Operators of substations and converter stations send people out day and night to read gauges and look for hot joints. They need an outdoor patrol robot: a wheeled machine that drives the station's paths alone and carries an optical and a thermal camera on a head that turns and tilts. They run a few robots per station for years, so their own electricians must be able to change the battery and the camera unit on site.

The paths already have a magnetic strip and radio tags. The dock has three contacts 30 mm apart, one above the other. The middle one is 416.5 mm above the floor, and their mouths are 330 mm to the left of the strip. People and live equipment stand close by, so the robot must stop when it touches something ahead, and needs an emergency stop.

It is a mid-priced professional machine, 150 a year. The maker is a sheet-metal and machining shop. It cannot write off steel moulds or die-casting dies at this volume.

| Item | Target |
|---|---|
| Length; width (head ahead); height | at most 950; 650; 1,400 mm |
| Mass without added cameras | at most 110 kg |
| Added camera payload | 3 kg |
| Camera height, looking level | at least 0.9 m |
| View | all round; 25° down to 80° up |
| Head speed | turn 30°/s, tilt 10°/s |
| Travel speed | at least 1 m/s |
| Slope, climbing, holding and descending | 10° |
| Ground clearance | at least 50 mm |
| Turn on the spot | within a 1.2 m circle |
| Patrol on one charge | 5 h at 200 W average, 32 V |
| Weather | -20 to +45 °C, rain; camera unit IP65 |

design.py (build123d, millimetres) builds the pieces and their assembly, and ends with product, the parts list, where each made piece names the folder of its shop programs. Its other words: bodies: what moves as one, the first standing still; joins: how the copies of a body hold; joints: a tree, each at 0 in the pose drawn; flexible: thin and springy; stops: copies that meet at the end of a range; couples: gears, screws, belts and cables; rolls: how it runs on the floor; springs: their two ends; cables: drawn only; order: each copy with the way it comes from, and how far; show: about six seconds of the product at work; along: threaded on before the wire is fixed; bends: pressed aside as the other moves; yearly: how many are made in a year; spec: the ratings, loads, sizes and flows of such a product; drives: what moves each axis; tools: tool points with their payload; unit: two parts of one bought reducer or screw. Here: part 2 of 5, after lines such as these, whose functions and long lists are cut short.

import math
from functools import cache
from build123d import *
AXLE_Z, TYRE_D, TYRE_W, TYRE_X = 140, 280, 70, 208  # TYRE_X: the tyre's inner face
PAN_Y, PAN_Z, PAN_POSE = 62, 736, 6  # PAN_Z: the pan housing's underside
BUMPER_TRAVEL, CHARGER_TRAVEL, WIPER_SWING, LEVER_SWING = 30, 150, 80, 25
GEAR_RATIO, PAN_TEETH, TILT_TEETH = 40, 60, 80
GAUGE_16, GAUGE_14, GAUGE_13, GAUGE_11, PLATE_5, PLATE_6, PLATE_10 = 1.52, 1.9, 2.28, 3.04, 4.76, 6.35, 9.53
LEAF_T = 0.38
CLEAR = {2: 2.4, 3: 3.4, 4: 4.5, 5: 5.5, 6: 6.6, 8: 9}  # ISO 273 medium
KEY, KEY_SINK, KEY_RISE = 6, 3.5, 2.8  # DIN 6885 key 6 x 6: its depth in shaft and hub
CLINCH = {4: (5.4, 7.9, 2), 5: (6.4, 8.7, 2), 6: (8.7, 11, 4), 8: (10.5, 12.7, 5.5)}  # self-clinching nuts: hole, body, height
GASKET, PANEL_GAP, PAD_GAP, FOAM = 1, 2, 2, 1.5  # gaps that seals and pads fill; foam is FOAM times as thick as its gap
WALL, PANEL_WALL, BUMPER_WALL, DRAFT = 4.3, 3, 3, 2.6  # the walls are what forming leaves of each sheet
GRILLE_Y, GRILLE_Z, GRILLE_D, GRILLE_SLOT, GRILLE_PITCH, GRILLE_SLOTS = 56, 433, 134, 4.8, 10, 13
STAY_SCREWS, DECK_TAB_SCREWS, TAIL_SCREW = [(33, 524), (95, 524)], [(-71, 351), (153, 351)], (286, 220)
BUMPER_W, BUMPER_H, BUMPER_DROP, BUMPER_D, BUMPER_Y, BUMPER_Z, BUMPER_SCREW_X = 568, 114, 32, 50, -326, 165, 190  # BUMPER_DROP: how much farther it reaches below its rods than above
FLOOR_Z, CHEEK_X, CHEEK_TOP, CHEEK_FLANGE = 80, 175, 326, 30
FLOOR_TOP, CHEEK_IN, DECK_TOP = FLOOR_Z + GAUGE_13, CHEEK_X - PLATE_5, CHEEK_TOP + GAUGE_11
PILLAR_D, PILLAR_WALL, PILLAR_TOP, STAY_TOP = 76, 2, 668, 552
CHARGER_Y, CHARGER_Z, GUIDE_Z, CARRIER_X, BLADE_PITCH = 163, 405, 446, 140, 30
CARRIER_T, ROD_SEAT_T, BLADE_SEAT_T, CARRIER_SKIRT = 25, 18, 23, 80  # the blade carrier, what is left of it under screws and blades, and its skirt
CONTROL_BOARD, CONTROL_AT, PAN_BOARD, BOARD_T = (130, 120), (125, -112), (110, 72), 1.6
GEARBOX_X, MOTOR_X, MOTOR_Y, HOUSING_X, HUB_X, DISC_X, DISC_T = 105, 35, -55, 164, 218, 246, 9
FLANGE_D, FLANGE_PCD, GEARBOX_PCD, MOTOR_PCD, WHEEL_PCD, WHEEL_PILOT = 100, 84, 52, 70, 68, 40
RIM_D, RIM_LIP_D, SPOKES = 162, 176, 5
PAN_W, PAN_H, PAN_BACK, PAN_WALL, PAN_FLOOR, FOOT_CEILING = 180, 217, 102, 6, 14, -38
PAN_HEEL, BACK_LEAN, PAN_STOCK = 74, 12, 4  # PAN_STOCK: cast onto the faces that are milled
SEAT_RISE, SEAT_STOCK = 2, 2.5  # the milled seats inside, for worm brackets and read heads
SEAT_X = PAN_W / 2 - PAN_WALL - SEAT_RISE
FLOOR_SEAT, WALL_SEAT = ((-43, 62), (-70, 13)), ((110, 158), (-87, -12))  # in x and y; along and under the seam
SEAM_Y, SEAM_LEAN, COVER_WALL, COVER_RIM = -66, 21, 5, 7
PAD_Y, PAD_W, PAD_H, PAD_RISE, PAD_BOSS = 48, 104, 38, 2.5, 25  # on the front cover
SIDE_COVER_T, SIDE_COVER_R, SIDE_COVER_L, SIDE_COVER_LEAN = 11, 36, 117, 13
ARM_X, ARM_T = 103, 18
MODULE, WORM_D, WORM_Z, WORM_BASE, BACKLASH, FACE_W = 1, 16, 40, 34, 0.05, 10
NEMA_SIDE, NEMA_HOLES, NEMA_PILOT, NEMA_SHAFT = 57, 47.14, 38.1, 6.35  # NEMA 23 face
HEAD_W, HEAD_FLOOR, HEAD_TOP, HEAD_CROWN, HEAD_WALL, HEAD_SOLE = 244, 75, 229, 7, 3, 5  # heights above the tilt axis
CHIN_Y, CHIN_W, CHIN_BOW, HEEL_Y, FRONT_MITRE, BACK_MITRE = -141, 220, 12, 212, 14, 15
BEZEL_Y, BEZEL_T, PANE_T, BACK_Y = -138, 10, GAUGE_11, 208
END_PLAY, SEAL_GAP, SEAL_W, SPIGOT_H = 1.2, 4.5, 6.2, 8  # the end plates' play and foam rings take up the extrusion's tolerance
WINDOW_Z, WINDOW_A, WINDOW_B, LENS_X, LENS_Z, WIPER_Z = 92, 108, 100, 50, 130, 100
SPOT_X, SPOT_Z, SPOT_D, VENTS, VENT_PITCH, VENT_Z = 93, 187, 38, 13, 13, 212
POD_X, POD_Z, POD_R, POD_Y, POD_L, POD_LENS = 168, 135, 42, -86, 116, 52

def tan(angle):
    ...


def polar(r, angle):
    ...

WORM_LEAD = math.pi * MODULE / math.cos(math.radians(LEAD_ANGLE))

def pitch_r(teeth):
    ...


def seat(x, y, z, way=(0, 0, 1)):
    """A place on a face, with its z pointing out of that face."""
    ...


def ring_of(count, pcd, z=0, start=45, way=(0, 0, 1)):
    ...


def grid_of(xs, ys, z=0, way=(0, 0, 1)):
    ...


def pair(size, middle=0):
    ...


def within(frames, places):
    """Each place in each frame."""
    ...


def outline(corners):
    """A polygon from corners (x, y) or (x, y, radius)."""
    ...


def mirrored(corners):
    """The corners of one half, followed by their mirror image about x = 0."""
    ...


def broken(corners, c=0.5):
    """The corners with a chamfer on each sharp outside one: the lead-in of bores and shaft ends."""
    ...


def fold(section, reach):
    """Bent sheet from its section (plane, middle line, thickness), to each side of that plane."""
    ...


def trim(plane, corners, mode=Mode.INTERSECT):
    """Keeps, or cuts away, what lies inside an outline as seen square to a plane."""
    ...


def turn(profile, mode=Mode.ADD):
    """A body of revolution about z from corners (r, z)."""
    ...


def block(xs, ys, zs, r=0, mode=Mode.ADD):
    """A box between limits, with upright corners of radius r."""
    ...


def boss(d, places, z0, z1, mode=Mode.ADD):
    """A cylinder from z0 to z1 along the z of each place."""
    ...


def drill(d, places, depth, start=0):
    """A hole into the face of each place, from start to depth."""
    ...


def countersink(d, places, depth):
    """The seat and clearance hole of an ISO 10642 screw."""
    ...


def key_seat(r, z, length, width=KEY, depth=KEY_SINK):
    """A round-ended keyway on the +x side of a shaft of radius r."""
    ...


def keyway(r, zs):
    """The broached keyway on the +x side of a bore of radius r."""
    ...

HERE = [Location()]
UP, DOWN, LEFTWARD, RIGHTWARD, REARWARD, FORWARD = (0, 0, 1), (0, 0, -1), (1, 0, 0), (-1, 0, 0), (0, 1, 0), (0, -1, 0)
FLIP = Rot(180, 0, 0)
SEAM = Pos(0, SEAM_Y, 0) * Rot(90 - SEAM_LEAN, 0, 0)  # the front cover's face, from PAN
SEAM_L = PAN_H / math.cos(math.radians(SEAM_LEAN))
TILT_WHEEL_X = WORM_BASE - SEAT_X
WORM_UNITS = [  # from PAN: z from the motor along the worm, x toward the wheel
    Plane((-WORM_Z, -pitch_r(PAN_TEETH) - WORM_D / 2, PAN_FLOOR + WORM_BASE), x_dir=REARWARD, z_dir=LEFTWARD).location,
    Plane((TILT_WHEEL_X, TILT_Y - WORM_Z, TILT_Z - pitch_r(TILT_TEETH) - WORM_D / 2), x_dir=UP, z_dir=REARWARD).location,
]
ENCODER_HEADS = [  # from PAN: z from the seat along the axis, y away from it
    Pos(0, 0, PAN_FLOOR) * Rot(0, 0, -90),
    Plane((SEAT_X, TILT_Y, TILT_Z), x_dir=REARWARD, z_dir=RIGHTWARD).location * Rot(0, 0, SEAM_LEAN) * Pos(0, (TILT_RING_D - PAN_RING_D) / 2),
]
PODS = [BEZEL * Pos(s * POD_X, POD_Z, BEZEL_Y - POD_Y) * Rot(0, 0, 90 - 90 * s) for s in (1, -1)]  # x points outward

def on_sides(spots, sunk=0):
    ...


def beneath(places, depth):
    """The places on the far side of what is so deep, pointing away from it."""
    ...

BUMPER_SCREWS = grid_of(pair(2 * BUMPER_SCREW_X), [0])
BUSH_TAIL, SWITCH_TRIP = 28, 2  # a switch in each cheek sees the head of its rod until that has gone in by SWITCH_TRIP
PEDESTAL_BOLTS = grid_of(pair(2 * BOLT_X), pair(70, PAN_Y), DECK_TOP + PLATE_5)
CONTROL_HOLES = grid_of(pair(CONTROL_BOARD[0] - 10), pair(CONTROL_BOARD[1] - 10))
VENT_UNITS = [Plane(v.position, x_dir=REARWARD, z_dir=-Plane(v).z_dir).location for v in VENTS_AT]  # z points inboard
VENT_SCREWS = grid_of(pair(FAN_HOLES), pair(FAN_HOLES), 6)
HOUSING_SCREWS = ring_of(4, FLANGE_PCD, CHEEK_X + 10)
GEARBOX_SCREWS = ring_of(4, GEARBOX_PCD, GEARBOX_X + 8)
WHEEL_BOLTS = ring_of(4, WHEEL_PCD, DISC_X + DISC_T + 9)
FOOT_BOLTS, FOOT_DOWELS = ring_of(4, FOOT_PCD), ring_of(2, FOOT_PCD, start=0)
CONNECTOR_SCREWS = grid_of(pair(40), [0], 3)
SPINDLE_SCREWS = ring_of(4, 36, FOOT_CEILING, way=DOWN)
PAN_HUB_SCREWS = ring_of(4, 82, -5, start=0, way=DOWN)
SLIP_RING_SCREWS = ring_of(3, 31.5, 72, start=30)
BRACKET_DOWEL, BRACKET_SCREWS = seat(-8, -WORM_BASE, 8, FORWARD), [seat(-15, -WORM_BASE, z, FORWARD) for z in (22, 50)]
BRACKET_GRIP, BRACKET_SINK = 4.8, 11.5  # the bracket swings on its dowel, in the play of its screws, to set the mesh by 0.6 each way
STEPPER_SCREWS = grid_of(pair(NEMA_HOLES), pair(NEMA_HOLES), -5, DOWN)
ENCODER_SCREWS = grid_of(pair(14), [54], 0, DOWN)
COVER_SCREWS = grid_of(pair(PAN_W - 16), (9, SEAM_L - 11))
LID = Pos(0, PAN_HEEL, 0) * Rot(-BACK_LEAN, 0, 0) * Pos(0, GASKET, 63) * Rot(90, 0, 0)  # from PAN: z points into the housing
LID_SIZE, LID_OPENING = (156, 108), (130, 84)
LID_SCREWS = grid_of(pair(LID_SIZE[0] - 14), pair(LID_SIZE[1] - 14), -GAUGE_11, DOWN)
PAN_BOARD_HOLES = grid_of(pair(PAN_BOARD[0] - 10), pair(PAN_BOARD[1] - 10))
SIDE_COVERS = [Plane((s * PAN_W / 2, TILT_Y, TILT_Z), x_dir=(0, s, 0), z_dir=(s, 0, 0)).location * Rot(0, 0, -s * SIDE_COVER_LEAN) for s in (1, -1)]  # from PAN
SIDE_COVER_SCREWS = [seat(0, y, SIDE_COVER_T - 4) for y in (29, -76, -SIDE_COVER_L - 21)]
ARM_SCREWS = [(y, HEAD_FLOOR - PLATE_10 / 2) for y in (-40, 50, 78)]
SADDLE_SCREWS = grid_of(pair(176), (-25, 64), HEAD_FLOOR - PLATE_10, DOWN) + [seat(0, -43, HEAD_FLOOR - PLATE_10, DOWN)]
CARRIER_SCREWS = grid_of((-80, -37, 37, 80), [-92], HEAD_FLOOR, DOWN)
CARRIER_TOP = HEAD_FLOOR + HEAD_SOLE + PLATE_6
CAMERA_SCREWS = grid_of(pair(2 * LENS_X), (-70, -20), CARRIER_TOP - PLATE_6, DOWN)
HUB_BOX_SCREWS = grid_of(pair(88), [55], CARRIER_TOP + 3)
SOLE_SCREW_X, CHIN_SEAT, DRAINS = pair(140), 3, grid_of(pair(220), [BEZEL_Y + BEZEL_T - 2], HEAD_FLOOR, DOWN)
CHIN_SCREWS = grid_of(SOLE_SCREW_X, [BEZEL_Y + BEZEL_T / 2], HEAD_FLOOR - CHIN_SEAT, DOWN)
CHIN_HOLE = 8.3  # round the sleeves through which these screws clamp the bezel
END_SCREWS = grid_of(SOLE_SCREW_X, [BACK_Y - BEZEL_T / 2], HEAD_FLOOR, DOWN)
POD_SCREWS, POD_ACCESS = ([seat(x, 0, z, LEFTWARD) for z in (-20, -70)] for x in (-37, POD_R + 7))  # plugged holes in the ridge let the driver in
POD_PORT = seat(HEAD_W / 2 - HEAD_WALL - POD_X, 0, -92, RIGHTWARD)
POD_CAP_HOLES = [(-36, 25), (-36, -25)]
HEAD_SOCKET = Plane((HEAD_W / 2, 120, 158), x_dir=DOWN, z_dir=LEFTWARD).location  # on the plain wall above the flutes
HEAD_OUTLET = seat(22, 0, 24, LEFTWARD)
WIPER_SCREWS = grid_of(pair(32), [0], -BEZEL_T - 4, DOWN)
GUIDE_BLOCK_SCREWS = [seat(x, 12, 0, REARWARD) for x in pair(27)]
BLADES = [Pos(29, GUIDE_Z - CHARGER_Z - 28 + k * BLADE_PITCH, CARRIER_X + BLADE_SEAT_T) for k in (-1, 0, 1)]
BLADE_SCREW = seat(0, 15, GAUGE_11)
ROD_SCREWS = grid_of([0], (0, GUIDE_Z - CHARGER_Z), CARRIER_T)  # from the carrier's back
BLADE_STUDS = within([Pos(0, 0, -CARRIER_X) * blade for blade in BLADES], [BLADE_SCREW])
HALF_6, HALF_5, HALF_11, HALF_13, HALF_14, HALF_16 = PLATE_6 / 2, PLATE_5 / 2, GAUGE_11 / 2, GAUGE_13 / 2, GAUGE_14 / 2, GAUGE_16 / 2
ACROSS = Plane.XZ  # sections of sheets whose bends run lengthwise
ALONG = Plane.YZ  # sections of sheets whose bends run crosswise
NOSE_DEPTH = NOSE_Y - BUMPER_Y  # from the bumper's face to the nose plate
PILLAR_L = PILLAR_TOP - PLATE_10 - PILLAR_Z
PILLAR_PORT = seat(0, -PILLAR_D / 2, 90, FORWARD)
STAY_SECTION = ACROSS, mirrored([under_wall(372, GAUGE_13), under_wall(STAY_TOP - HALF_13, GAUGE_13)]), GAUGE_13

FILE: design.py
def make_pillar():
    with BuildPart() as pillar:
        with BuildSketch():
            Circle(PILLAR_D / 2)
            Circle(PILLAR_D / 2 - PILLAR_WALL, mode=Mode.SUBTRACT)
        extrude(amount=PILLAR_L)
        drill(24, [PILLAR_PORT], 10, -1)
    return pillar.part


def make_pedestal_top():
    with BuildPart() as top:
        boss(144, HERE, -PLATE_10, 0)
        block(pair(28), pair(12), (-PLATE_10, 0), r=3, mode=Mode.SUBTRACT)
        drill(8, FOOT_BOLTS, PLATE_10)
        drill(6, FOOT_DOWELS, PLATE_10)
        drill(3, CONNECTOR_SCREWS, 3 + PLATE_10)
    return top.part


def make_shell_stay():
    """Holds the shell's upper walls, the speaker and the fan."""
    with BuildPart() as stay:
        fold(STAY_SECTION, 200)
        trim(Plane.XY, mirrored([(240, GRILLE_Y - 60), (240, GRILLE_Y + 64)]))
        drill(PILLAR_D + 0.4, [seat(0, PAN_Y, STAY_TOP)], GAUGE_13)
        drill(16, [seat(p.position.X, p.position.Y, STAY_TOP) for p in PEDESTAL_BOLTS], GAUGE_13)  # for the driver
        for x in pair(194):
            block(pair(86, x), pair(76, GRILLE_Y + 2), (STAY_TOP - GAUGE_13, STAY_TOP), r=15, mode=Mode.SUBTRACT)
        drill(90, VENT_UNITS, 5)
        drill(4, within(VENT_UNITS, VENT_SCREWS), 10)
        drill(CLINCH[5][0], on_sides(STAY_SCREWS), 10)
    return stay.part


# ================================================================ bumper guides
BAR_SECTION = ALONG, [(-26.5 - BUMPER_DROP, -20), (-26.5 - BUMPER_DROP, -HALF_11), (26.5, -HALF_11), (26.5, -20)], GAUGE_11
BAR_BACK = BUMPER_WALL + GAUGE_11
BUSH_NOSE = NOSE_DEPTH - BAR_BACK - BUMPER_TRAVEL
BUMPER_SLEEVE_L = 7  # longer than skin and bar are thick, so they rock on the rods and never cock them; the springs hold them square on the washers
ROD_L, ROD_HEAD = NOSE_DEPTH - BUMPER_SLEEVE_L + BUSH_TAIL, 16
ROD_FLATS, ROD_FLAT_L = 17, 6  # a spanner holds the rod here while its screw is tightened, behind the part that the switch sees
SPRING_L = NOSE_DEPTH - BAR_BACK - 4
SWITCH_NOSE, SWITCH_TAIL = 7.3, 28  # to each side of the cheek's inner face: 1.5 from the rod's head
BUSH_BORE = 13  # a millimetre of play lets one end go in alone when a corner strikes
BUMPER_BUSH = broken([(BUSH_BORE / 2, BUSH_NOSE, 0), (9.02, BUSH_NOSE), (9.02, 4), (14, 4), (14, 0), (9.02, 0), (9.02, -8, 0), (8.8, -9, 0), (8.8, -BUSH_TAIL), (BUSH_BORE / 2, -BUSH_TAIL, 0)], 0.3)
BUMPER_ROD = broken([(0, 0), (5.97, 0), (5.97, -ROD_L), (11, -ROD_L), (11, -ROD_L - ROD_HEAD), (0, -ROD_L - ROD_HEAD)])


def make_bumper_bar():
    with BuildPart() as bar:
        fold(BAR_SECTION, 266)
        drill(CLEAR[8], BUMPER_SCREWS, GAUGE_11)
    return bar.part


def make_bumper_bush():
    with BuildPart() as bush:
        turn(BUMPER_BUSH)
    return bush.part


def make_bumper_rod():
    with BuildPart() as rod:
        turn(BUMPER_ROD)
        drill(6, HERE, 16)
        for x in pair(2 * ROD_FLATS):
            block(pair(ROD_FLATS, x), pair(ROD_FLATS), (-ROD_L - ROD_HEAD, ROD_FLAT_L - ROD_L - ROD_HEAD), mode=Mode.SUBTRACT)
    return rod.part


def make_bumper_spring():
    with BuildPart() as spring:
        turn([(10.4, 0), (12, 0), (12, SPRING_L), (10.4, SPRING_L)])
    return spring.part


# ================================================================ wheel drive; z is the distance from the robot's middle
BEARING_X = (HOUSING_X, HUB_X - 15)  # 6205, 25 x 52 x 15
GEARBOX_END, AXLE_START, AXLE_END, AXLE_KEYS = GEARBOX_X + 29, 142, DISC_X - 1, ((151, 16), (232, 20))
AXLE_HOUSING = broken([(25.99, HOUSING_X), (30.98, HOUSING_X), (30.98, CHEEK_X), (FLANGE_D / 2, CHEEK_X), (FLANGE_D / 2, CHEEK_X + 10), (33, CHEEK_X + 10), (33, HUB_X + 9), (25.99, HUB_X + 9),
                       (25.99, BEARING_X[1]), (23, BEARING_X[1]), (23, HOUSING_X + 15), (25.99, HOUSING_X + 15)])
LANTERN = broken([(20, GEARBOX_X), (35, GEARBOX_X), (35, CHEEK_IN - 10), (FLANGE_D / 2, CHEEK_IN - 10), (FLANGE_D / 2, CHEEK_IN), (31, CHEEK_IN), (31, GEARBOX_X + 8), (20, GEARBOX_X + 8)])
AXLE = broken([(0, AXLE_START), (9.99, AXLE_START), (9.99, HOUSING_X - 4), (12.5, HOUSING_X - 4), (12.5, HOUSING_X - 1.3, 0), (11.95, HOUSING_X - 1.3, 0), (11.95, HOUSING_X, 0), (12.5, HOUSING_X, 0), (12.5, HOUSING_X + 15), (15.5, HOUSING_X + 15),
               (15.5, BEARING_X[1]), (12.5, BEARING_X[1]), (12.5, HUB_X - 0.5), (9.99, HUB_X - 0.5), (9.99, AXLE_END), (0, AXLE_END)])
WHEEL_HUB = broken([(10, HUB_X), (15.02, HUB_X), (15.02, DISC_X - 14), (44, DISC_X - 14), (44, DISC_X), (WHEEL_PILOT / 2 - 0.02, DISC_X), (WHEEL_PILOT / 2 - 0.02, DISC_X + 8), (15, DISC_X + 8), (15, DISC_X), (10, DISC_X)])
RIM_OUT = TYRE_X + TYRE_W - 1
RIM = broken([(WHEEL_PILOT / 2, DISC_X), (RIM_D / 2 - 6, DISC_X, 3), (RIM_D / 2 - 4, TYRE_X + 4), (RIM_D / 2, TYRE_X + 4), (RIM_D / 2, RIM_OUT - 5), (RIM_LIP_D / 2, RIM_OUT - 5), (RIM_LIP_D / 2, RIM_OUT, 2), (RIM_D / 2 - 1, RIM_OUT, 2),
              (RIM_D / 2 - 7, DISC_X + DISC_T, 3), (WHEEL_PILOT / 2, DISC_X + DISC_T)])
LANTERN_PORTS = [seat(0, 35, z, REARWARD) for z in (125, 150)]  # for the key of the coupling's clamp screws
HUB_CAP = broken([(0, 3), (16, 3), (16, 0), (44, 0), (44, 9, 3), (0, 9)])


def make_axle_housing():
    with BuildPart() as housing:
        turn(AXLE_HOUSING)
        drill(CLEAR[6], HOUSING_SCREWS, 10)
    return housing.part


def make_lantern():
    with BuildPart() as lantern:
        turn(LANTERN)
        drill(6, HOUSING_SCREWS, 25)
        drill(CLEAR[5], GEARBOX_SCREWS, 8)
        drill(16, LANTERN_PORTS, 10)
    return lantern.part


def make_axle():
    with BuildPart() as axle:
        turn(AXLE)
        for z, length in AXLE_KEYS:
            key_seat(10, z, length)
        drill(6, [seat(0, 0, AXLE_END)], 16)
    return axle.part


def make_wheel_hub():
    with BuildPart() as hub:
        turn(WHEEL_HUB)
        keyway(10, (HUB_X, DISC_X))
        drill(8, WHEEL_BOLTS, 40)
    return hub.part


def make_rim():
    with BuildPart() as rim:
        turn(RIM)
        with BuildSketch(Plane.XY.offset(DISC_X)) as windows:
            with PolarLocations(0, SPOKES, 18):
                add(outline([(*polar(50, -17), 5), (*polar(73, -20), 5), (71, 0, 60), (*polar(73, 20), 5), (*polar(50, 17), 5)]))
        extrude(amount=DISC_T, mode=Mode.SUBTRACT)
        drill(CLEAR[8], WHEEL_BOLTS, 20)
    return rim.part


def make_hub_cap():
    with BuildPart() as cap:
        turn(HUB_CAP)
        countersink(8, ring_of(4, WHEEL_PCD, 9), 9)
    return cap.part


# ================================================================ charging arm
GUIDE_UP, GUIDE_L, GUIDE_D, REBATE_X = GUIDE_Z - CHARGER_Z, 230, 11.8, 17.7
BLADE_SECTION = ALONG, [(22, HALF_11), (-HALF_11, HALF_11), (-HALF_11, 52)], GAUGE_11
GUIDE_ROD = broken([(0, 0), (GUIDE_D / 2, 0), (GUIDE_D / 2, -GUIDE_L), (0, -GUIDE_L)])


def make_blade_carrier():
    """Every screw clamps through a metal sleeve; the rebate keeps the blades from turning. The skirt never leaves the port, so no edge closes on a finger."""
    with BuildPart() as carrier:
        block((-23, 42), (-26, 66), (-CARRIER_SKIRT, CARRIER_T), r=6)
        chamfer(carrier.faces().sort_by(Axis.Z)[-1].edges(), 1.5)
        block((-21, 40), (-24, 64), (-CARRIER_SKIRT, 0), r=4, mode=Mode.SUBTRACT)
        block((REBATE_X, 50), (-30, 70), (BLADE_SEAT_T, CARRIER_T), mode=Mode.SUBTRACT)
        for blade in BLADES[1:]:  # barriers between the blades
            block((REBATE_X, 41), pair(2.4, blade.position.Y - 5.5), (BLADE_SEAT_T, BLADE_SEAT_T + 12))
        block((23, 40), (-12, 63), (-CARRIER_SKIRT, 6 - CARRIER_SKIRT))  # a comb holds the three leads; the lug screws' key passes its holes
        boss(4, BLADE_STUDS, -CARRIER_SKIRT - 30, 0, Mode.SUBTRACT)
        drill(10.3, ROD_SCREWS, CARRIER_T)
        drill(13, ROD_SCREWS, CARRIER_T - ROD_SEAT_T)
        for place in BLADE_STUDS:
            extrude(Plane(place) * outline([polar(8.3 / math.sqrt(3), 60 * k) for k in range(6)]), CARRIER_T + GAUGE_11, dir=DOWN, mode=Mode.SUBTRACT)
    return carrier.part


def make_blade():
    with BuildPart() as blade:
        fold(BLADE_SECTION, 11)
        trim(ACROSS, mirrored([(11, 0), (11, 42), (5, 52, 3)]))
        drill(CLEAR[5], [BLADE_SCREW], GAUGE_11)
    return blade.part


def make_guide_block():
    with BuildPart() as guide:
        block(pair(38), (-23, 12), (-18, 18), r=3)
        drill(12, [seat(0, 0, 18)], 36)
        drill(CLEAR[4], GUIDE_BLOCK_SCREWS, 35)
    return guide.part


def make_guide_rod():
    with BuildPart() as rod:
        turn(GUIDE_ROD)
        drill(6, HERE, 16)
    return rod.part


# ================================================================ pan unit; z is the height over the housing's underside
FOOT_Z, FOOT_TOP, SPINDLE_Z, SPINDLE_TOP = PILLAR_TOP - PAN_Z, -36, -24, 69
(DOWEL_HOLE, DOWEL_SLOT), DOWEL_DEPTH, PLUG_HOLES = beneath(FOOT_DOWELS, -FOOT_Z), 14, beneath(CONNECTOR_SCREWS, 3 - FOOT_CEILING)
DOWEL_SLOT_L, DOWEL_SLOT_DEPTH = 8, 12  # one dowel centres the foot; the other, in a radial slot, only sets its heading
PAN_BEARINGS, PAN_WHEEL_Z = (6, 26), PAN_FLOOR + WORM_BASE  # 7908, 40 x 62 x 12
PAN_FOOT = broken([(50, FOOT_Z), (70, FOOT_Z), (70, FOOT_Z + 12), (80, FOOT_Z + 12, 6), (80, FOOT_TOP, 6), (31, FOOT_TOP, 3), (31, -7), (24, -7), (24, SPINDLE_Z), (13, SPINDLE_Z),
                   (13, FOOT_CEILING), (26, FOOT_CEILING), (26, FOOT_CEILING - 9), (50, FOOT_CEILING - 9, 3)])
SPINDLE = broken([(12, SPINDLE_Z), (23.98, SPINDLE_Z), (23.98, 6), (20, 6), (20, 39, 0), (19.98, 39.5, 0), (19.98, 54.5, 0), (18.85, 54.5, 0), (18.85, 57.5, 0), (20, 57.5, 0), (20, SPINDLE_TOP), (12, SPINDLE_TOP)])
PAN_HUB = broken([(30.99, -5), (47, -5), (47, 0), (34.98, 0), (34.98, 38), (30.99, 38), (30.99, 26), (28.5, 26), (28.5, 18), (30.99, 18)])
WORM_TIP, WORM_ROOT = WORM_D / 2 + MODULE, WORM_D / 2 - 1.25 * MODULE
WORM_THREAD, WORM_SCREW, WORM_SEAT, WORM_SHOULDER = pair(24, WORM_Z), seat(7, 0, 12, LEFTWARD), 22, 18.5
POST, POST_R = (63, 76), 13  # holds the double-row bearing that takes the thrust both ways
JOURNAL, RETAINER_SCREWS = (POST[0], POST[0] + 11), grid_of([0], pair(31), POST[1])
WORM = broken([(NEMA_SHAFT / 2, 4), (6.5, 4), (6.5, WORM_THREAD[0], 0.8), (WORM_TIP, WORM_THREAD[0]), (WORM_TIP, WORM_THREAD[1]), (5.5, WORM_THREAD[1], 0.8), (5.5, JOURNAL[0]), (4, JOURNAL[0]), (4, JOURNAL[1] - 0.3), (0, JOURNAL[1] - 0.3), (0, 23), (NEMA_SHAFT / 2, 23)], 0.3)
WORM_GAP = WORM_LEAD / 2 + BACKLASH - 2.5 * MODULE * tan(20)  # the groove's width at its root
TILT_WHEEL_SCREW = seat(0, -20, -12, FORWARD)
SHAFT_END, SHAFT_SEAT, SHAFT_BORE = ARM_X + ARM_T, PAN_W / 2 - 12, 80  # 6004, 20 x 42 x 12
SHAFT_KEYS, SHAFT_SLOT = ((12.5, TILT_WHEEL_X + 6), (9, -ARM_X - ARM_T / 2)), (59, 28)
SHAFT_MIDDLE = TILT_WHEEL_X + 19, SEAT_X - 44  # the shoulders for wheel and encoder ring
TILT_SHAFT_PROFILE = broken([(0, 0.5 - SHAFT_END), (8.99, 0.5 - SHAFT_END), (8.99, -ARM_X), (10, -ARM_X), (10, -SHAFT_SEAT), (12.49, -SHAFT_SEAT), (12.49, SHAFT_MIDDLE[0]), (14, SHAFT_MIDDLE[0]),
                             (14, SHAFT_MIDDLE[1]), (12.49, SHAFT_MIDDLE[1]), (12.49, SHAFT_SEAT), (10, SHAFT_SEAT), (10, ARM_X), (8.99, ARM_X), (8.99, SHAFT_END), (0, SHAFT_END)])


def make_pan_foot():
    with BuildPart() as foot:
        turn(PAN_FOOT)
        drill(CLEAR[8], FOOT_BOLTS, -FOOT_Z)
        drill(CLEAR[5], SPINDLE_SCREWS, 15)
        drill(6, [DOWEL_HOLE], DOWEL_DEPTH)
        add(Solid.make_cone(3, 0, 1.8, Plane(DOWEL_HOLE * Pos(0, 0, -DOWEL_DEPTH) * FLIP)), mode=Mode.SUBTRACT)  # the drill's point
        with BuildSketch(Plane(DOWEL_SLOT.position)):
            SlotOverall(DOWEL_SLOT_L, 6)
        extrude(amount=DOWEL_SLOT_DEPTH, mode=Mode.SUBTRACT)
        drill(3, PLUG_HOLES, 9)
    return foot.part


def make_spindle():
    with BuildPart() as spindle:
        turn(SPINDLE)
        key_seat(20, PAN_WHEEL_Z - 2.5, 14)
        drill(5, SPINDLE_SCREWS, 29)
        drill(3, SLIP_RING_SCREWS, 12)
    return spindle.part


def make_pan_hub():
    with BuildPart() as hub:
        turn(PAN_HUB)
        drill(CLEAR[4], PAN_HUB_SCREWS, 5)
    return hub.part


def make_worm():
    half, flank = WORM_GAP / 2, (WORM_TIP + 0.2 - WORM_ROOT) * tan(20)
    groove = Plane.XZ * outline([(WORM_ROOT, -half), (WORM_TIP + 0.2, -half - flank), (WORM_TIP + 0.2, half + flank), (WORM_ROOT, half)])
    one_turn = Solid.sweep(groove.face(), Wire([Edge.make_helix(WORM_LEAD, WORM_LEAD, WORM_D / 2)]), is_frenet=True)
    with BuildPart() as worm:
        turn(WORM)
        for k in range(-5, 5):  # a crest lies on +x at the worm's middle
            add(Pos(0, 0, WORM_Z + (k + 0.5) * WORM_LEAD) * one_turn, mode=Mode.SUBTRACT)
        drill(4, [WORM_SCREW], 7, -1)
        drill(4, [seat(0, 0, JOURNAL[1] - 0.3)], 10)
    return worm.part


def tooth_gap(r, z):
    """The gap that the worm's thread sweeps in a wheel of pitch radius r, at z from its middle."""
    centres, hob = r + WORM_D / 2, WORM_TIP + 0.25 * MODULE
    root, top = centres - math.sqrt(hob ** 2 - z ** 2), r + 1.7 * MODULE

    def flank(radius, s):
        reach, angles = math.acos(root / radius), []
        for roll in (reach * k / 40 for k in range(-40, 41)):
            across = centres - radius * math.cos(roll)
            half = WORM_LEAD / 4 + BACKLASH / 2 - (math.hypot(across, z) - WORM_D / 2) * tan(20)
            angles.append(s * (roll - (radius * math.sin(roll) - WORM_LEAD * math.atan2(z, across) / math.tau) / r) + half / r)
        return (*polar(radius, s * math.degrees(max(angles))), z)
    one, other = ([flank(radius, s) for radius in (root + 0.1, (root + top) / 2, top)] for s in (1, -1))
    return Wire([Edge.make_spline(one), Edge.make_line(one[2], other[2]), Edge.make_spline(other[::-1]), Edge.make_line(other[0], one[0])])


def worm_wheel(teeth, bore, hub_d, hub_l):
    """A throated wheel, which wraps the worm and bears on it along a line."""
    r, half = pitch_r(teeth), FACE_W / 2
    gap = Solid.make_loft([tooth_gap(r, k * (half + 0.2) / 2) for k in range(-2, 3)])
    with BuildPart() as wheel:
        turn(broken([(bore / 2, half), (r + 1.5 * MODULE, half, 0), (r + 1.5 * MODULE, -half, 0), (hub_d / 2, -half), (hub_d / 2, -half - hub_l), (bore / 2, -half - hub_l)]))
        Torus(r + WORM_D / 2, WORM_D / 2 - MODULE, mode=Mode.SUBTRACT)
        add([Rot(0, 0, (k + 0.5) * 360 / teeth) * gap for k in range(teeth)], mode=Mode.SUBTRACT)
        keyway(bore / 2, (-half - hub_l, half))
    return wheel.part


def make_tilt_wheel():
    with BuildPart() as wheel:
        add(worm_wheel(TILT_TEETH, 25, 40, 14))
        drill(5, [TILT_WHEEL_SCREW], 10, -1)
    return wheel.part


BRACKET_BACK, BRACKET_FOOT = -21, 12


def make_worm_bracket():
    half = NEMA_SIDE / 2
    with BuildPart() as bracket:
        with BuildSketch():
            add(outline([(-half, -WORM_BASE), (half, -WORM_BASE), (half, half, 3), (-half, half, 3)]))
            with Locations((half + 4, 0)):  # clears the tilt wheel
                Circle(10, mode=Mode.SUBTRACT)
        extrude(amount=5)
        block((BRACKET_BACK, -1), (-WORM_BASE, BRACKET_FOOT - WORM_BASE), (5, POST[0]))
        extrude(Plane.XY.offset(POST[0]) * outline([(-POST_R - 1, -WORM_BASE), (-1, -WORM_BASE), (POST_R, -3.5, POST_R), (POST_R, 20, POST_R), (-POST_R - 1, 20, POST_R)]), POST[1] - POST[0])
        drill(NEMA_PILOT, [seat(0, 0, 0, DOWN)], 5.5)
        boss(WORM_SEAT, HERE, *JOURNAL, Mode.SUBTRACT)
        boss(WORM_SHOULDER, HERE, *POST, Mode.SUBTRACT)
        drill(CLEAR[3], RETAINER_SCREWS, POST[1] - POST[0])
        drill(4, STEPPER_SCREWS, 10)
        drill(5, BRACKET_SCREWS, BRACKET_FOOT)
        drill(4, [BRACKET_DOWEL], BRACKET_FOOT)
    return bracket.part


def make_bearing_retainer():
    """Holds the outer ring against its shoulder; open toward the wheel."""
    with BuildPart() as retainer:
        block((-POST_R - 1, 5), pair(40), (POST[0] - GAUGE_11, POST[0]), r=4)
        boss(WORM_SHOULDER, HERE, 0, POST[0], Mode.SUBTRACT)
        drill(3, RETAINER_SCREWS, 20)
    return retainer.part


def make_tilt_shaft():
    with BuildPart() as shaft:
        turn(TILT_SHAFT_PROFILE)
        for r, z in SHAFT_KEYS:
            key_seat(r, z, 14)
        drill(10.5, [seat(0, 0, SHAFT_END)], SHAFT_BORE)
        drill(12, [seat(0, 0, SHAFT_END)], 10)  # M12 x 1.5 for the gland
        key_seat(12.5, *SHAFT_SLOT, width=9, depth=12.5)  # the cable's way in
        drill(6, [seat(0, 0, 0.5 - SHAFT_END, DOWN)], 16)
    return shaft.part


def on_seam(z, out=0):
    """The y of the front cover's face at a height."""
    return SEAM_Y + z * tan(SEAM_LEAN) - out / math.cos(math.radians(SEAM_LEAN))


def on_heel(z, out=0):
    """The y of the lid's face at a height."""
    return PAN_HEEL + z * tan(BACK_LEAN) + out / math.cos(math.radians(BACK_LEAN))


def heel_top(y, out):
    """The height at which the lid's face reaches a y."""
    return (y - on_heel(0, out)) / tan(BACK_LEAN)


@cache
def pan_casting():
    """The outside of the pan housing as it is cast, with stock on its underside, front, lid face and sides; parted at x = 0."""
    with BuildPart() as casting:
        with BuildSketch(Plane.YZ):
            add(outline([(on_seam(-PAN_STOCK, PAN_STOCK), -PAN_STOCK), (on_heel(-PAN_STOCK, PAN_STOCK), -PAN_STOCK), (PAN_BACK, heel_top(PAN_BACK, PAN_STOCK)),
                         (PAN_BACK, PAN_H, 44), (on_seam(PAN_H, PAN_STOCK), PAN_H)]))
        extrude(amount=PAN_W / 2 + PAN_STOCK / 2, both=True, taper=1.2)
    return casting.part


def seat_foot(sizes):
    """The corners of a raised seat where its bevel meets the wall."""
    (u0, u1), (v0, v1) = ((low - SEAT_RISE, high + SEAT_RISE) for low, high in sizes)
    return [(u0, v0), (u1, v0), (u1, v1), (u0, v1)]


@cache
def pan_room(stock=0):
    """The housing's inside, open to the front and through the lid's opening; with stock on the seats, the sand core without its prints."""
    half, low, top, back = PAN_W / 2 - PAN_WALL, PAN_FLOOR - SEAT_RISE, PAN_H - 7.5, PAN_BACK - 8
    with BuildPart() as room:
        extrude(Plane.YZ * outline([(on_seam(low, 30), low), (on_heel(low, -8), low), (back, heel_top(back, -8), 60), (back, top, 36), (on_seam(top, 30), top)]), half, both=True)
        fillet([e for e in room.edges() if e.bounding_box().min.Y > 0 or e.center().Z > top - 1 and abs(e.center().X) > 1 or e.center().Z < low + 1 and abs(e.center().X) > 1], 2.5)
        extrude(Plane(LID) * outline(mirrored([(LID_OPENING[0] / 2, y, 10) for y in pair(LID_OPENING[1])])), 20, both=True)
        boss(20, within(SEAM, COVER_SCREWS[1::2]), -20, 31, Mode.SUBTRACT)
        boss(54, SIDE_COVERS, -16, 0, Mode.SUBTRACT)
        extrude(Plane.XY.offset(low) * outline([(x, y, 5) for x, y in seat_foot(FLOOR_SEAT)]), SEAT_RISE + stock, dir=UP, taper=45, mode=Mode.SUBTRACT)
        corners = [(SEAM * Pos(0, *corner)).position for corner in seat_foot(WALL_SEAT)]
        for s in (1, -1):
            extrude(Plane.YZ.offset(s * half) * outline([(c.Y, c.Z, 5) for c in corners]), SEAT_RISE + stock, dir=(-s, 0, 0), taper=45, mode=Mode.SUBTRACT)
    return room.part


SEAT_WALLS = PAN_FLOOR, PAN_WALL + SEAT_RISE


def outside(k, frames, places):
    """Places on the seat of the pan (0) or tilt (1) axis, carried through to the housing's outside."""
    return [frames[k] * p * Pos(0, 0, SEAT_WALLS[k]) for p in places]


def make_pan_housing():
    with BuildPart() as housing:
        add(pan_casting())
        for face in (SEAM, seat(0, 0, 0, DOWN), LID * Pos(0, 0, GASKET) * FLIP, *SIDE_COVERS):
            split(bisect_by=Plane(face), keep=Keep.BOTTOM)
        add(pan_room(), mode=Mode.SUBTRACT)
        drill(70, [seat(0, 0, 0, DOWN)], PAN_FLOOR)
        drill(4, PAN_HUB_SCREWS, 5 + PAN_FLOOR)
        drill(42, SIDE_COVERS, 12)
        drill(37, SIDE_COVERS, 16)
        drill(4, within(SIDE_COVERS, SIDE_COVER_SCREWS), SIDE_COVER_T + 3)
        drill(4, within(SEAM, COVER_SCREWS), 12)
        drill(4, within(LID, LID_SCREWS), 14)
        for k, wall in enumerate(SEAT_WALLS):
            countersink(4, outside(k, ENCODER_HEADS, ENCODER_SCREWS), wall)
            drill(4, outside(k, WORM_UNITS, [BRACKET_DOWEL]), wall)
            drill(CLEAR[6], outside(k, WORM_UNITS, BRACKET_SCREWS), wall)
            drill(BRACKET_SINK, outside(k, WORM_UNITS, BRACKET_SCREWS), wall - BRACKET_GRIP)
    return housing.part


COVER_CORNER, SHIM_D = 24, 8  # a shim round each screw sets the gasket's squeeze
COVER_FACETS = [(20, 28), (62, 44), (204, 23), (232, 3)]  # along and over the seam


def cover_outline(inset=0):
    return mirrored([(PAN_W / 2 - inset, inset, 7), (PAN_W / 2 - inset, SEAM_L - 3 - inset, 7)])


@cache
def cover_dome(t):
    """The front cover's faceted dome, t under its face."""
    x, top = PAN_W / 2 - 1, SEAM_L - 4
    with BuildPart() as dome:
        with BuildSketch(Plane.XY.offset(-8)):
            add(outline(mirrored([(x - COVER_CORNER, 1), (x, 1 + COVER_CORNER), (x, top - COVER_CORNER), (x - COVER_CORNER, top)])))
            if t:
                offset(amount=-t, kind=Kind.INTERSECTION)
        extrude(amount=60, taper=3)
        for (y0, z0), (y1, z1) in zip(COVER_FACETS, COVER_FACETS[1:]):
            split(bisect_by=Plane((0, y0, z0), z_dir=(0, z0 - z1, y1 - y0)).offset(-t), keep=Keep.BOTTOM)
        fillet([e for e in dome.edges() if e.bounding_box().max.Z > 0], 8 - t)
    return dome.part


def cover_face(t):
    """The dome with its raised connector pad, whose two round bosses are left blank."""
    (y0, z0), (y1, z1) = COVER_FACETS[:2]
    facet = Plane((0, y0, z0), z_dir=(0, z0 - z1, y1 - y0)).offset(-t)
    with BuildPart() as face:
        add(cover_dome(t))
        with BuildPart():
            with BuildSketch(Plane((0, PAD_Y, z0 - t))):
                RectangleRounded(PAD_W - t, PAD_H - t, 5)
            extrude(amount=30, taper=4)
            split(bisect_by=facet.offset(PAD_RISE), keep=Keep.BOTTOM)
        for x in pair(PAD_W / 2):
            with BuildPart():
                add(Solid.make_cone((PAD_BOSS - t) / 2, (PAD_BOSS - t) / 2 - 2, 24, Plane((x, PAD_Y, z0 + 6 - t))))
                split(bisect_by=facet.offset(2 * PAD_RISE), keep=Keep.BOTTOM)
    return face.part


def cover_rim():
    """The dome's top facet runs out through it, which leaves the saddle room when the head looks down."""
    (y0, z0), (y1, z1) = COVER_FACETS[-2:]
    with BuildPart() as rim:
        extrude(outline(cover_outline()), COVER_RIM, taper=2)
        split(bisect_by=Plane((0, y0, z0), z_dir=(0, z0 - z1, y1 - y0)), keep=Keep.BOTTOM)
    return rim.part

def make_pan_cover():
    with BuildPart() as cover:
        add(cover_face(0))
        add(cover_rim())
        add(cover_face(COVER_WALL), mode=Mode.SUBTRACT)
        split(bisect_by=Plane.XY, keep=Keep.TOP)
        boss(CLEAR[4], COVER_SCREWS, 0, COVER_RIM, Mode.SUBTRACT)
    return cover.part


def make_cover_gasket():
    x, top = PAN_W / 2 - 6, SEAM_L - 8
    with BuildPart() as gasket:
        extrude(outline(cover_outline(0.5)), FOAM * GASKET)
        trim(Plane.XY, mirrored([(x - 16, 10), (x - 8, 17), (x, 18), (x, top - 16), (x - 16, top)]), Mode.SUBTRACT)
        boss(SHIM_D, COVER_SCREWS, 0, FOAM * GASKET, Mode.SUBTRACT)
    return gasket.part


def make_pan_lid():
    with BuildPart() as lid:
        block(pair(LID_SIZE[0]), pair(LID_SIZE[1]), (-GAUGE_11, 0), r=8)
        drill(CLEAR[4], LID_SCREWS, GAUGE_11)
        drill(4.2, PAN_BOARD_HOLES, GAUGE_11)
    return lid.part


def make_lid_gasket():
    with BuildPart() as gasket:
        block(pair(LID_SIZE[0]), pair(LID_SIZE[1]), (0, FOAM * GASKET), r=8)
        block(pair(LID_OPENING[0]), pair(LID_OPENING[1]), (0, FOAM * GASKET), r=10, mode=Mode.SUBTRACT)
        drill(SHIM_D, LID_SCREWS, 5)
    return gasket.part


def make_side_cover():
    with BuildPart() as cover:
        with BuildSketch():
            with Locations((0, -SIDE_COVER_L / 2)):
                SlotCenterToCenter(SIDE_COVER_L, 2 * SIDE_COVER_R, rotation=90)
        extrude(amount=SIDE_COVER_T)
        chamfer(cover.faces().sort_by(Axis.Z)[-1].edges(), 2)
        drill(21, [seat(0, 0, SIDE_COVER_T)], SIDE_COVER_T)
        drill(30, [seat(0, 0, 0, DOWN)], 8)  # lip seal 20 x 30 x 7
        drill(35, [seat(0, 0, 0, DOWN)], 1)  # clears the bearing's inner ring
        drill(CLEAR[4], SIDE_COVER_SCREWS, SIDE_COVER_T)
        boss(8, SIDE_COVER_SCREWS, 0, 4, Mode.SUBTRACT)
    return cover.part


def make_yoke_arm():
    """Lies in x (rearward) and y (up), round the tilt axis."""
    top = HEAD_FLOOR - 0.5
    with BuildPart() as arm:
        extrude(outline([(-56, top, 3), (92, top, 3), (92, top - 14, 3), (62, 44, 20), (24, -74, 17), (-8, -56, 12), (-56, top - 16, 6)]), ARM_T)
        chamfer(arm.faces().filter_by(Plane.XY).edges(), 1)
        drill(18, [seat(0, 0, ARM_T)], ARM_T)
        block(pair(KEY), (0, 9 + KEY_RISE), (0, ARM_T), mode=Mode.SUBTRACT)
        drill(CLEAR[5], [seat(y, z, ARM_T) for y, z in ARM_SCREWS], ARM_T)
        drill(6, grid_of(pair(60), (28, 52), ARM_T), ARM_T)  # M6, for the brackets of added cameras
    return arm.part


# ================================================================ head; z is the height over the tilt axis
def head_section(wall=0, play=0):
    """The extrusion's outer outline in x and z, or the inner one; play: that of an end plate in it."""
    x, low, high = HEAD_W / 2 - wall - play, HEAD_FLOOR + (HEAD_SOLE if wall else 0), HEAD_TOP - wall - play
    flutes = [] if wall else [corner for z in (96, 116, 136) for corner in ((x, z - 2), (x - 0.8, z - 1), (x - 0.8, z + 1), (x, z + 2))]
    return mirrored([(x, low, 9 - wall + 2 * play), *flutes, (x, high - HEAD_CROWN, 22 - wall), (45, high, 150)])


def spigot_section(gap):
    """An outline that keeps a gap to the extrusion's inside, all round."""
    x, high = HEAD_W / 2 - HEAD_WALL - gap, HEAD_TOP - HEAD_WALL - gap
    return outline(mirrored([(x, HEAD_FLOOR + HEAD_SOLE + gap, 5), (x, high - HEAD_CROWN, 22 - HEAD_WALL - gap), (45, high, 150)]))


def make_head_body():
    rise = HEAD_TOP - HEAD_FLOOR
    with BuildPart() as body:
        with BuildSketch(Plane.XZ):
            add(outline(head_section()))
            add(outline(head_section(HEAD_WALL)), mode=Mode.SUBTRACT)
        extrude(amount=300, both=True)
        trim(Plane.YZ, [(CHIN_Y, HEAD_FLOOR), (HEEL_Y, HEAD_FLOOR), (HEEL_Y + rise * tan(BACK_MITRE), HEAD_TOP), (CHIN_Y - rise * tan(FRONT_MITRE), HEAD_TOP)])
        drill(CLEAR[5], SADDLE_SCREWS + CARRIER_SCREWS, PLATE_10 + HEAD_SOLE)
        drill(CLEAR[5], END_SCREWS + CHIN_SCREWS, CHIN_SEAT + HEAD_SOLE)
        drill(3, DRAINS, HEAD_SOLE)
        drill(CLINCH[4][0], within(PODS, POD_SCREWS), 15)
        drill(10, within(PODS, [POD_PORT]), HEAD_WALL + 1)
        drill(12.5, [HEAD_SOCKET], HEAD_WALL + 1)
    return body.part


def make_chin():
    """The bowed drip lip under the window."""
    base = HEAD_FLOOR - 1.5
    with BuildPart() as chin:
        with BuildSketch(Plane.XZ.offset(-CHIN_Y)):
            with BuildLine():
                bow = SagittaArc((CHIN_W / 2, base), (-CHIN_W / 2, base), CHIN_BOW)
                Line(bow @ 1, bow @ 0)
            make_face()
        extrude(amount=35, dir=(0, 1, CHIN_BOW / 32))
        split(bisect_by=Plane.XY.offset(base), keep=Keep.BOTTOM)
        block(pair(CHIN_W + 6), (CHIN_Y, CHIN_Y + 36), (base, HEAD_FLOOR))
        block(pair(48), (CHIN_Y + 30, -58), (HEAD_FLOOR - 3.5, HEAD_FLOOR), r=2)  # the pad between the carrier's screws
        for drain in DRAINS:
            block(pair(3, drain.position.X), pair(24, drain.position.Y + 10), (base, HEAD_FLOOR), r=1.4, mode=Mode.SUBTRACT)
        extrude(Plane.XZ.offset(-CHIN_Y) * outline(mirrored([(18, HEAD_FLOOR - 7, 2), (26, HEAD_FLOOR)])), 2)
        drill(CHIN_HOLE, CHIN_SCREWS, CHIN_SEAT)
        boss(11, CHIN_SCREWS, 0, CHIN_BOW, Mode.SUBTRACT)
    return chin.part


def make_saddle():
    with BuildPart() as saddle:
        block(pair(2 * ARM_X), (-56, 92), (HEAD_FLOOR - PLATE_10, HEAD_FLOOR), r=2)
        block(pair(140), (-30, 66), (0, HEAD_FLOOR), r=15, mode=Mode.SUBTRACT)
        countersink(5, SADDLE_SCREWS, PLATE_10)
        drill(5, [seat(s * ARM_X, y, z, (s, 0, 0)) for s in (1, -1) for y, z in ARM_SCREWS], 15)
    return saddle.part


def make_camera_carrier():
    with BuildPart() as carrier:
        block(pair(198), (-104, 78), (CARRIER_TOP - PLATE_6, CARRIER_TOP), r=8)
        block(pair(56), (-32, 30), (0, CARRIER_TOP), r=10, mode=Mode.SUBTRACT)
        drill(5, SADDLE_SCREWS + CARRIER_SCREWS, 25)
        countersink(4, CAMERA_SCREWS, PLATE_6)
        drill(3, HUB_BOX_SCREWS, 10)
    return carrier.part


END_PLATE, SPIGOT_WALL = head_section(HEAD_WALL, END_PLAY), 2
END_HOLES = grid_of(SOLE_SCREW_X, [HEAD_FLOOR + HEAD_SOLE], -BEZEL_T / 2, FORWARD)
VENT_HOLES = grid_of([(k - VENTS // 2) * VENT_PITCH for k in range(VENTS)], [VENT_Z])  # blind, which keeps the head tight
WIPER_GLAND = seat(0, WIPER_Z, -BEZEL_T, DOWN)
BACK_WEB, BREATHER, BREATHER_HOLE = 3, seat(0, 120, 0), 12.2  # the sealed head breathes through a membrane, under the roof's overhang


def window(gap=0):
    """The half oval of the window, round the wiper's boss; gap: the play of a pane in it."""
    with BuildSketch() as sketch:
        with Locations((0, WINDOW_Z)):
            Ellipse(WINDOW_A - gap, WINDOW_B - gap)
        split(bisect_by=Plane((0, WINDOW_Z + gap, 0), z_dir=REARWARD), keep=Keep.TOP)
        with Locations((0, WIPER_Z - 3)):
            Circle(21 + gap, mode=Mode.SUBTRACT)
        fillet(sketch.vertices().group_by(Axis.Y)[0], 3 + gap)
    return sketch.sketch


def end_plate():
    """It stands on the extrusion's sole and touches it nowhere else; the spigot carries the foam ring."""
    with BuildPart() as plate:
        extrude(spigot_section(SEAL_GAP), -BEZEL_T - SPIGOT_H)
        extrude(spigot_section(SEAL_GAP + SPIGOT_WALL), -BEZEL_T - SPIGOT_H, mode=Mode.SUBTRACT)
        extrude(outline(END_PLATE), -BEZEL_T)
        drill(5, END_HOLES, 10)
    return plate.part


def make_bezel():
    with BuildPart() as bezel:
        add(end_plate())
        extrude(window(), -PANE_T, mode=Mode.SUBTRACT)
        drill(64, [seat(-LENS_X, LENS_Z, 0)], BEZEL_T)
        drill(50, [seat(LENS_X, LENS_Z, 0)], BEZEL_T)
        drill(SPOT_D, grid_of(pair(2 * SPOT_X), [SPOT_Z]), BEZEL_T)
        drill(5, VENT_HOLES, 2)
        drill(6.6, [seat(0, WIPER_Z, 0)], BEZEL_T)
        drill(8.4, [WIPER_GLAND], 2)  # O-ring 6 x 1.5
        drill(3, within(Pos(0, WIPER_Z), WIPER_SCREWS), 10.5)
    return bezel.part


def make_back_plate():
    with BuildPart() as plate:
        add(end_plate())
        block(pair(206), (HEAD_FLOOR + 21, HEAD_TOP - 21), (-BEZEL_T, -BACK_WEB), r=12, mode=Mode.SUBTRACT)
        drill(BREATHER_HOLE, [BREATHER], BACK_WEB)
    return plate.part


def make_end_gasket():
    """Bonded round the spigot of bezel and back plate; the extrusion squeezes it by over a quarter."""
    with BuildPart() as gasket:
        with BuildSketch():
            add(offset(outline(head_section(HEAD_WALL)), SEAL_W - SEAL_GAP, mode=Mode.PRIVATE))
            add(spigot_section(SEAL_GAP), mode=Mode.SUBTRACT)
        extrude(amount=SPIGOT_H)
    return gasket.part


def pane(s):
    """One half of the window."""
    with BuildPart() as half:
        extrude(window(0.3), -PANE_T)
        split(bisect_by=Plane((s * 0.3, 0, 0), z_dir=(s, 0, 0)), keep=Keep.TOP)
    return half.part


def make_thermal_mask():
    with BuildPart() as mask:
        add(pane(1))
        drill(56.4, [seat(LENS_X, LENS_Z, 0)], PANE_T)
    return mask.part


POD_FLAT = HEAD_W / 2 - POD_X
POD_SECTION = [(POD_FLAT, -36, 2), (-12, -POD_R - 4, 36), (30, -POD_R + 6, 40), (POD_R + 7, 0, 5), (30, POD_R - 6, 40), (-12, POD_R + 4, 36), (POD_FLAT, 36, 2)]
POD_HALF = [(-37, 7, 1.5), (-41.5, 9, 1.5), (-41.5, 19, 1.5), (-31, 20, 3), (-31, 35.7, 2), (-12, 41.3, 32), (27, 32, 36)]  # with a rib and a lug for screws
POD_HOLLOW = [*POD_HALF, (44, 0, 2), *[(x, -y, r) for x, y, r in POD_HALF[::-1]]]


def make_pod_body():
    with BuildPart() as pod:
        with BuildSketch():
            add(outline(POD_SECTION))
            add(outline(POD_HOLLOW), mode=Mode.SUBTRACT)
        extrude(amount=-POD_L)
        drill(4, [seat(x, y, z, way) for x, y in POD_CAP_HOLES for z, way in ((0, UP), (-POD_L, DOWN))], 12)
        drill(CLEAR[4], POD_SCREWS, 10)
        drill(8, POD_ACCESS, 10)
        drill(10, [POD_PORT], 18)
    return pod.part


def pod_cap(t):
    with BuildPart() as cap:
        extrude(outline(POD_SECTION), t)
        drill(CLEAR[4], [seat(x, y, t) for x, y in POD_CAP_HOLES], t)
    return cap.part


def make_pod_front():
    with BuildPart() as cap:
        add(pod_cap(PLATE_6))
        drill(POD_LENS, [seat(0, 0, PLATE_6)], PLATE_6)
    return cap.part


def make_pod_back():
    return pod_cap(GAUGE_11)


WIPER_GAP, WIPER_SET_SCREW = 9, seat(0, -12, 4, FORWARD)
BLADE_ENDS, BLADE_Y, BLADE_TOP, LEAF_W = (-96, -30), 5.5, 6.5, 7
LEAF_SECTION = ACROSS.offset(-BLADE_Y), [(-72, BLADE_TOP + LEAF_T / 2), (-54, BLADE_TOP + LEAF_T / 2), (-29, WIPER_GAP - LEAF_T / 2), (-13, WIPER_GAP - LEAF_T / 2)], LEAF_T
LEAF_SCREWS, LEAF_SET = grid_of((-23, -17), [BLADE_Y], WIPER_GAP - LEAF_T, DOWN), 6  # bent LEAF_SET degrees further than it sits, the leaf presses with 1.5 N


def make_wiper_arm():
    with BuildPart() as arm:
        with BuildSketch():
            Circle(12)
            add(outline([(0, -6), (0, 10), (-54, 10, 2), (-54, 0, 2), (-40, -2)]))
            fillet([v for v in vertices() if 11 < math.hypot(v.X, v.Y) < 13 and v.X < 0], 4)
        extrude(amount=8)
        drill(6, [seat(0, 0, 8)], 8)
        drill(4, [WIPER_SET_SCREW], 12, -1)
        drill(2, within(Pos(0, 0, -WIPER_GAP), LEAF_SCREWS), LEAF_T + 6)
    return arm.part


def make_wiper_leaf():
    with BuildPart() as leaf:
        fold(LEAF_SECTION, LEAF_W / 2)
        drill(CLEAR[2], LEAF_SCREWS, LEAF_T)
    return leaf.part


def board(size, holes):
    with BuildPart() as plate:
        block(pair(size[0]), pair(size[1]), (0, BOARD_T))
        boss(3.2, holes, 0, BOARD_T, Mode.SUBTRACT)
    return plate.part


def make_control_board():
    return board(CONTROL_BOARD, CONTROL_HOLES)


def make_pan_board():
    return board(PAN_BOARD, PAN_BOARD_HOLES)


# ================================================================ standard parts
def hexagon(across, z0, z1, mode=Mode.ADD):
    extrude(Plane.XY.offset(z0) * outline([polar(across / math.sqrt(3), 60 * k) for k in range(6)]), z1 - z0, mode=mode)


def shank(d, length):
    return [(0, -length), (0.39 * d, -length), (d / 2, 0.11 * d - length)]


def cap_screw(d, length):
    """ISO 4762"""
    head, key = {2: (3.8, 1.5), 3: (5.5, 2.5), 4: (7, 3), 5: (8.5, 4), 6: (10, 5), 8: (13, 6)}[d]
    with BuildPart() as screw:
        turn([*shank(d, length), (d / 2, 0), (head / 2, 0), (head / 2, 0.9 * d), (head / 2 - 0.1 * d, d), (0, d)])
        hexagon(key, 0.45 * d, d, Mode.SUBTRACT)
    return screw.part


def button_screw(d, length):
    """ISO 7380"""
    head, key = {3: (5.7, 2), 4: (7.6, 2.5), 5: (9.5, 3), 6: (10.5, 4), 8: (14, 5)}[d]
    with BuildPart() as screw:
        turn([*shank(d, length), (d / 2, 0), (head / 2, 0), (head / 2, 0.08 * d), (0.4 * head, 0.32 * d), (0.4 * d, 0.55 * d), (0, 0.55 * d)])
        hexagon(key, 0.2 * d, d, Mode.SUBTRACT)
    return screw.part


def sunk_screw(d, length):
    """ISO 10642"""
    with BuildPart() as screw:
        turn([*shank(d, length), (d / 2, -0.62 * d), (1.12 * d, 0), (0, 0)])
        hexagon(0.62 * d, -0.44 * d, 0, Mode.SUBTRACT)
    return screw.part


def set_screw(d, length):
    """ISO 4026"""
    with BuildPart() as screw:
        turn([*shank(d, length), (d / 2, 0), (0, 0)])
        hexagon(d / 2, -0.4 * length, 0, Mode.SUBTRACT)
    return screw.part


def tapping_screw(length):
    with BuildPart() as screw:
        turn([(0, -length), (0.35, -length), (1.75, 2.8 - length), (1.75, 0), (3.3, 0), (3.3, 1.7), (2.25, 2.9), (0, 2.9)])
    return screw.part


def round_part(profile):
    with BuildPart() as part:
        turn(profile)
    return part.part


def ring(bore, d, z0, z1, c=0.5):
    corners = [(bore / 2, z0), (d / 2, z0), (d / 2, z1), (bore / 2, z1)]
    return round_part(broken(corners, c) if c else corners)


def dowel(d, length):
    """ISO 2338"""
    return round_part(broken([(0, 0), (d / 2, 0), (d / 2, length), (0, length)], 0.1 * d))


def nut(d, across, high):
    with BuildPart() as part:
        hexagon(across, 0, high)
        boss(d, HERE, 0, high, Mode.SUBTRACT)
    return part.part


def nylon_nut(d):
    """ISO 10511"""
    across, body, high = {4: (7, 3.2, 5), 5: (8, 4.7, 6.2), 6: (10, 5.2, 7)}[d]
    with BuildPart() as part:
        add(nut(d, across, body))
        turn([(d / 2, body), (0.47 * across, body), (0.4 * across, high), (d / 2, high)])
    return part.part


def clinch_nut(d):
    hole, body, high = CLINCH[d]
    return round_part([(d / 2, -0.9), (hole / 2, -0.9), (hole / 2, 0), (body / 2, 0), (body / 2, high), (d / 2, high)])


def make_dome_nut():
    """DIN 1587 M8"""
    with BuildPart() as part:
        hexagon(13, 0, 6.4)
        turn([(0, 6.4), (6.15, 6.4), (6.15, 16, 6), (0, 16)])
        boss(8, HERE, 0, 9.6, Mode.SUBTRACT)
    return part.part


def make_lock_nut():
    """KMK 8; its radial locking screw is left out"""
    with BuildPart() as part:
        turn([(20, 0), (24.5, 0), (26.5, 2), (26.5, 11), (20, 11)])
        with PolarLocations(26.5, 4):
            Box(5, 6, 24, mode=Mode.SUBTRACT)
    return part.part


def key(length):
    """DIN 6885 A, lying on the +x side of the origin."""
    with BuildPart() as part:
        with BuildSketch(Plane.YZ):
            SlotOverall(length, KEY, rotation=90)
        extrude(amount=KEY)
    return part.part


def clip(groove, d, thick, mouth):
    with BuildPart() as part:
        turn([(groove / 2, 0), (d / 2, 0), (d / 2, thick), (groove / 2, thick)])
        block(pair(mouth), (0, d), (0, thick), mode=Mode.SUBTRACT)
    return part.part


def make_gland():
    with BuildPart() as gland:
        turn([(2.6, -8), (6, -8), (6, 5.5), (8.4, 5.5), (8.4, 17), (6, 22), (2.6, 22)])
        hexagon(15, 0, 3.5)
        boss(5.2, HERE, -8, 22, Mode.SUBTRACT)
    return gland.part


def make_head_socket():
    """IEC 61076-2-101"""
    with BuildPart() as socket:
        turn(broken([(0, -10), (6, -10), (6, 13), (0, 13)]))
        hexagon(17, 0, 3.5)
    return socket.part


def make_breather():
    with BuildPart() as breather:
        turn(broken([(0, -10), (6, -10), (6, 0), (7.5, 0), (7.5, 6), (0, 6)]))
        hexagon(16, 0, 3)
    return breather.part


def make_head_plug():
    with BuildPart() as plug:  # its coupling nut is drawn as one with it
        turn([(0, 13), (6, 13), (6, 5), (7.5, 5), (7.5, 31, 3), (0, 31)])
        boss(10, [HEAD_OUTLET], -22, 0)
    return plug.part


# ================================================================ bought units
MODULE_DEPTH, MODULE_H, COMPUTER_SIZE, DRIVER_SIZE, HUB_BOX = 80, 90, (150, 130, 58), (60, 100, 45), (74, 30, 30)
SERVO_L, PAN_MOTOR_L, TILT_MOTOR_L, ZOOM_REAR, THERMAL_REAR = 135, 41, 45, 20, 0


def rail_sockets(top, under=(), front=()):
    """(name, across, depth or height) on three faces of a rail unit."""
    return ({name: seat(x, MODULE_H / 2, z, REARWARD) for name, x, z in top} | {name: seat(x, -MODULE_H / 2, z, FORWARD) for name, x, z in under}
            | {name: seat(x, y, MODULE_DEPTH) for name, x, y in front})
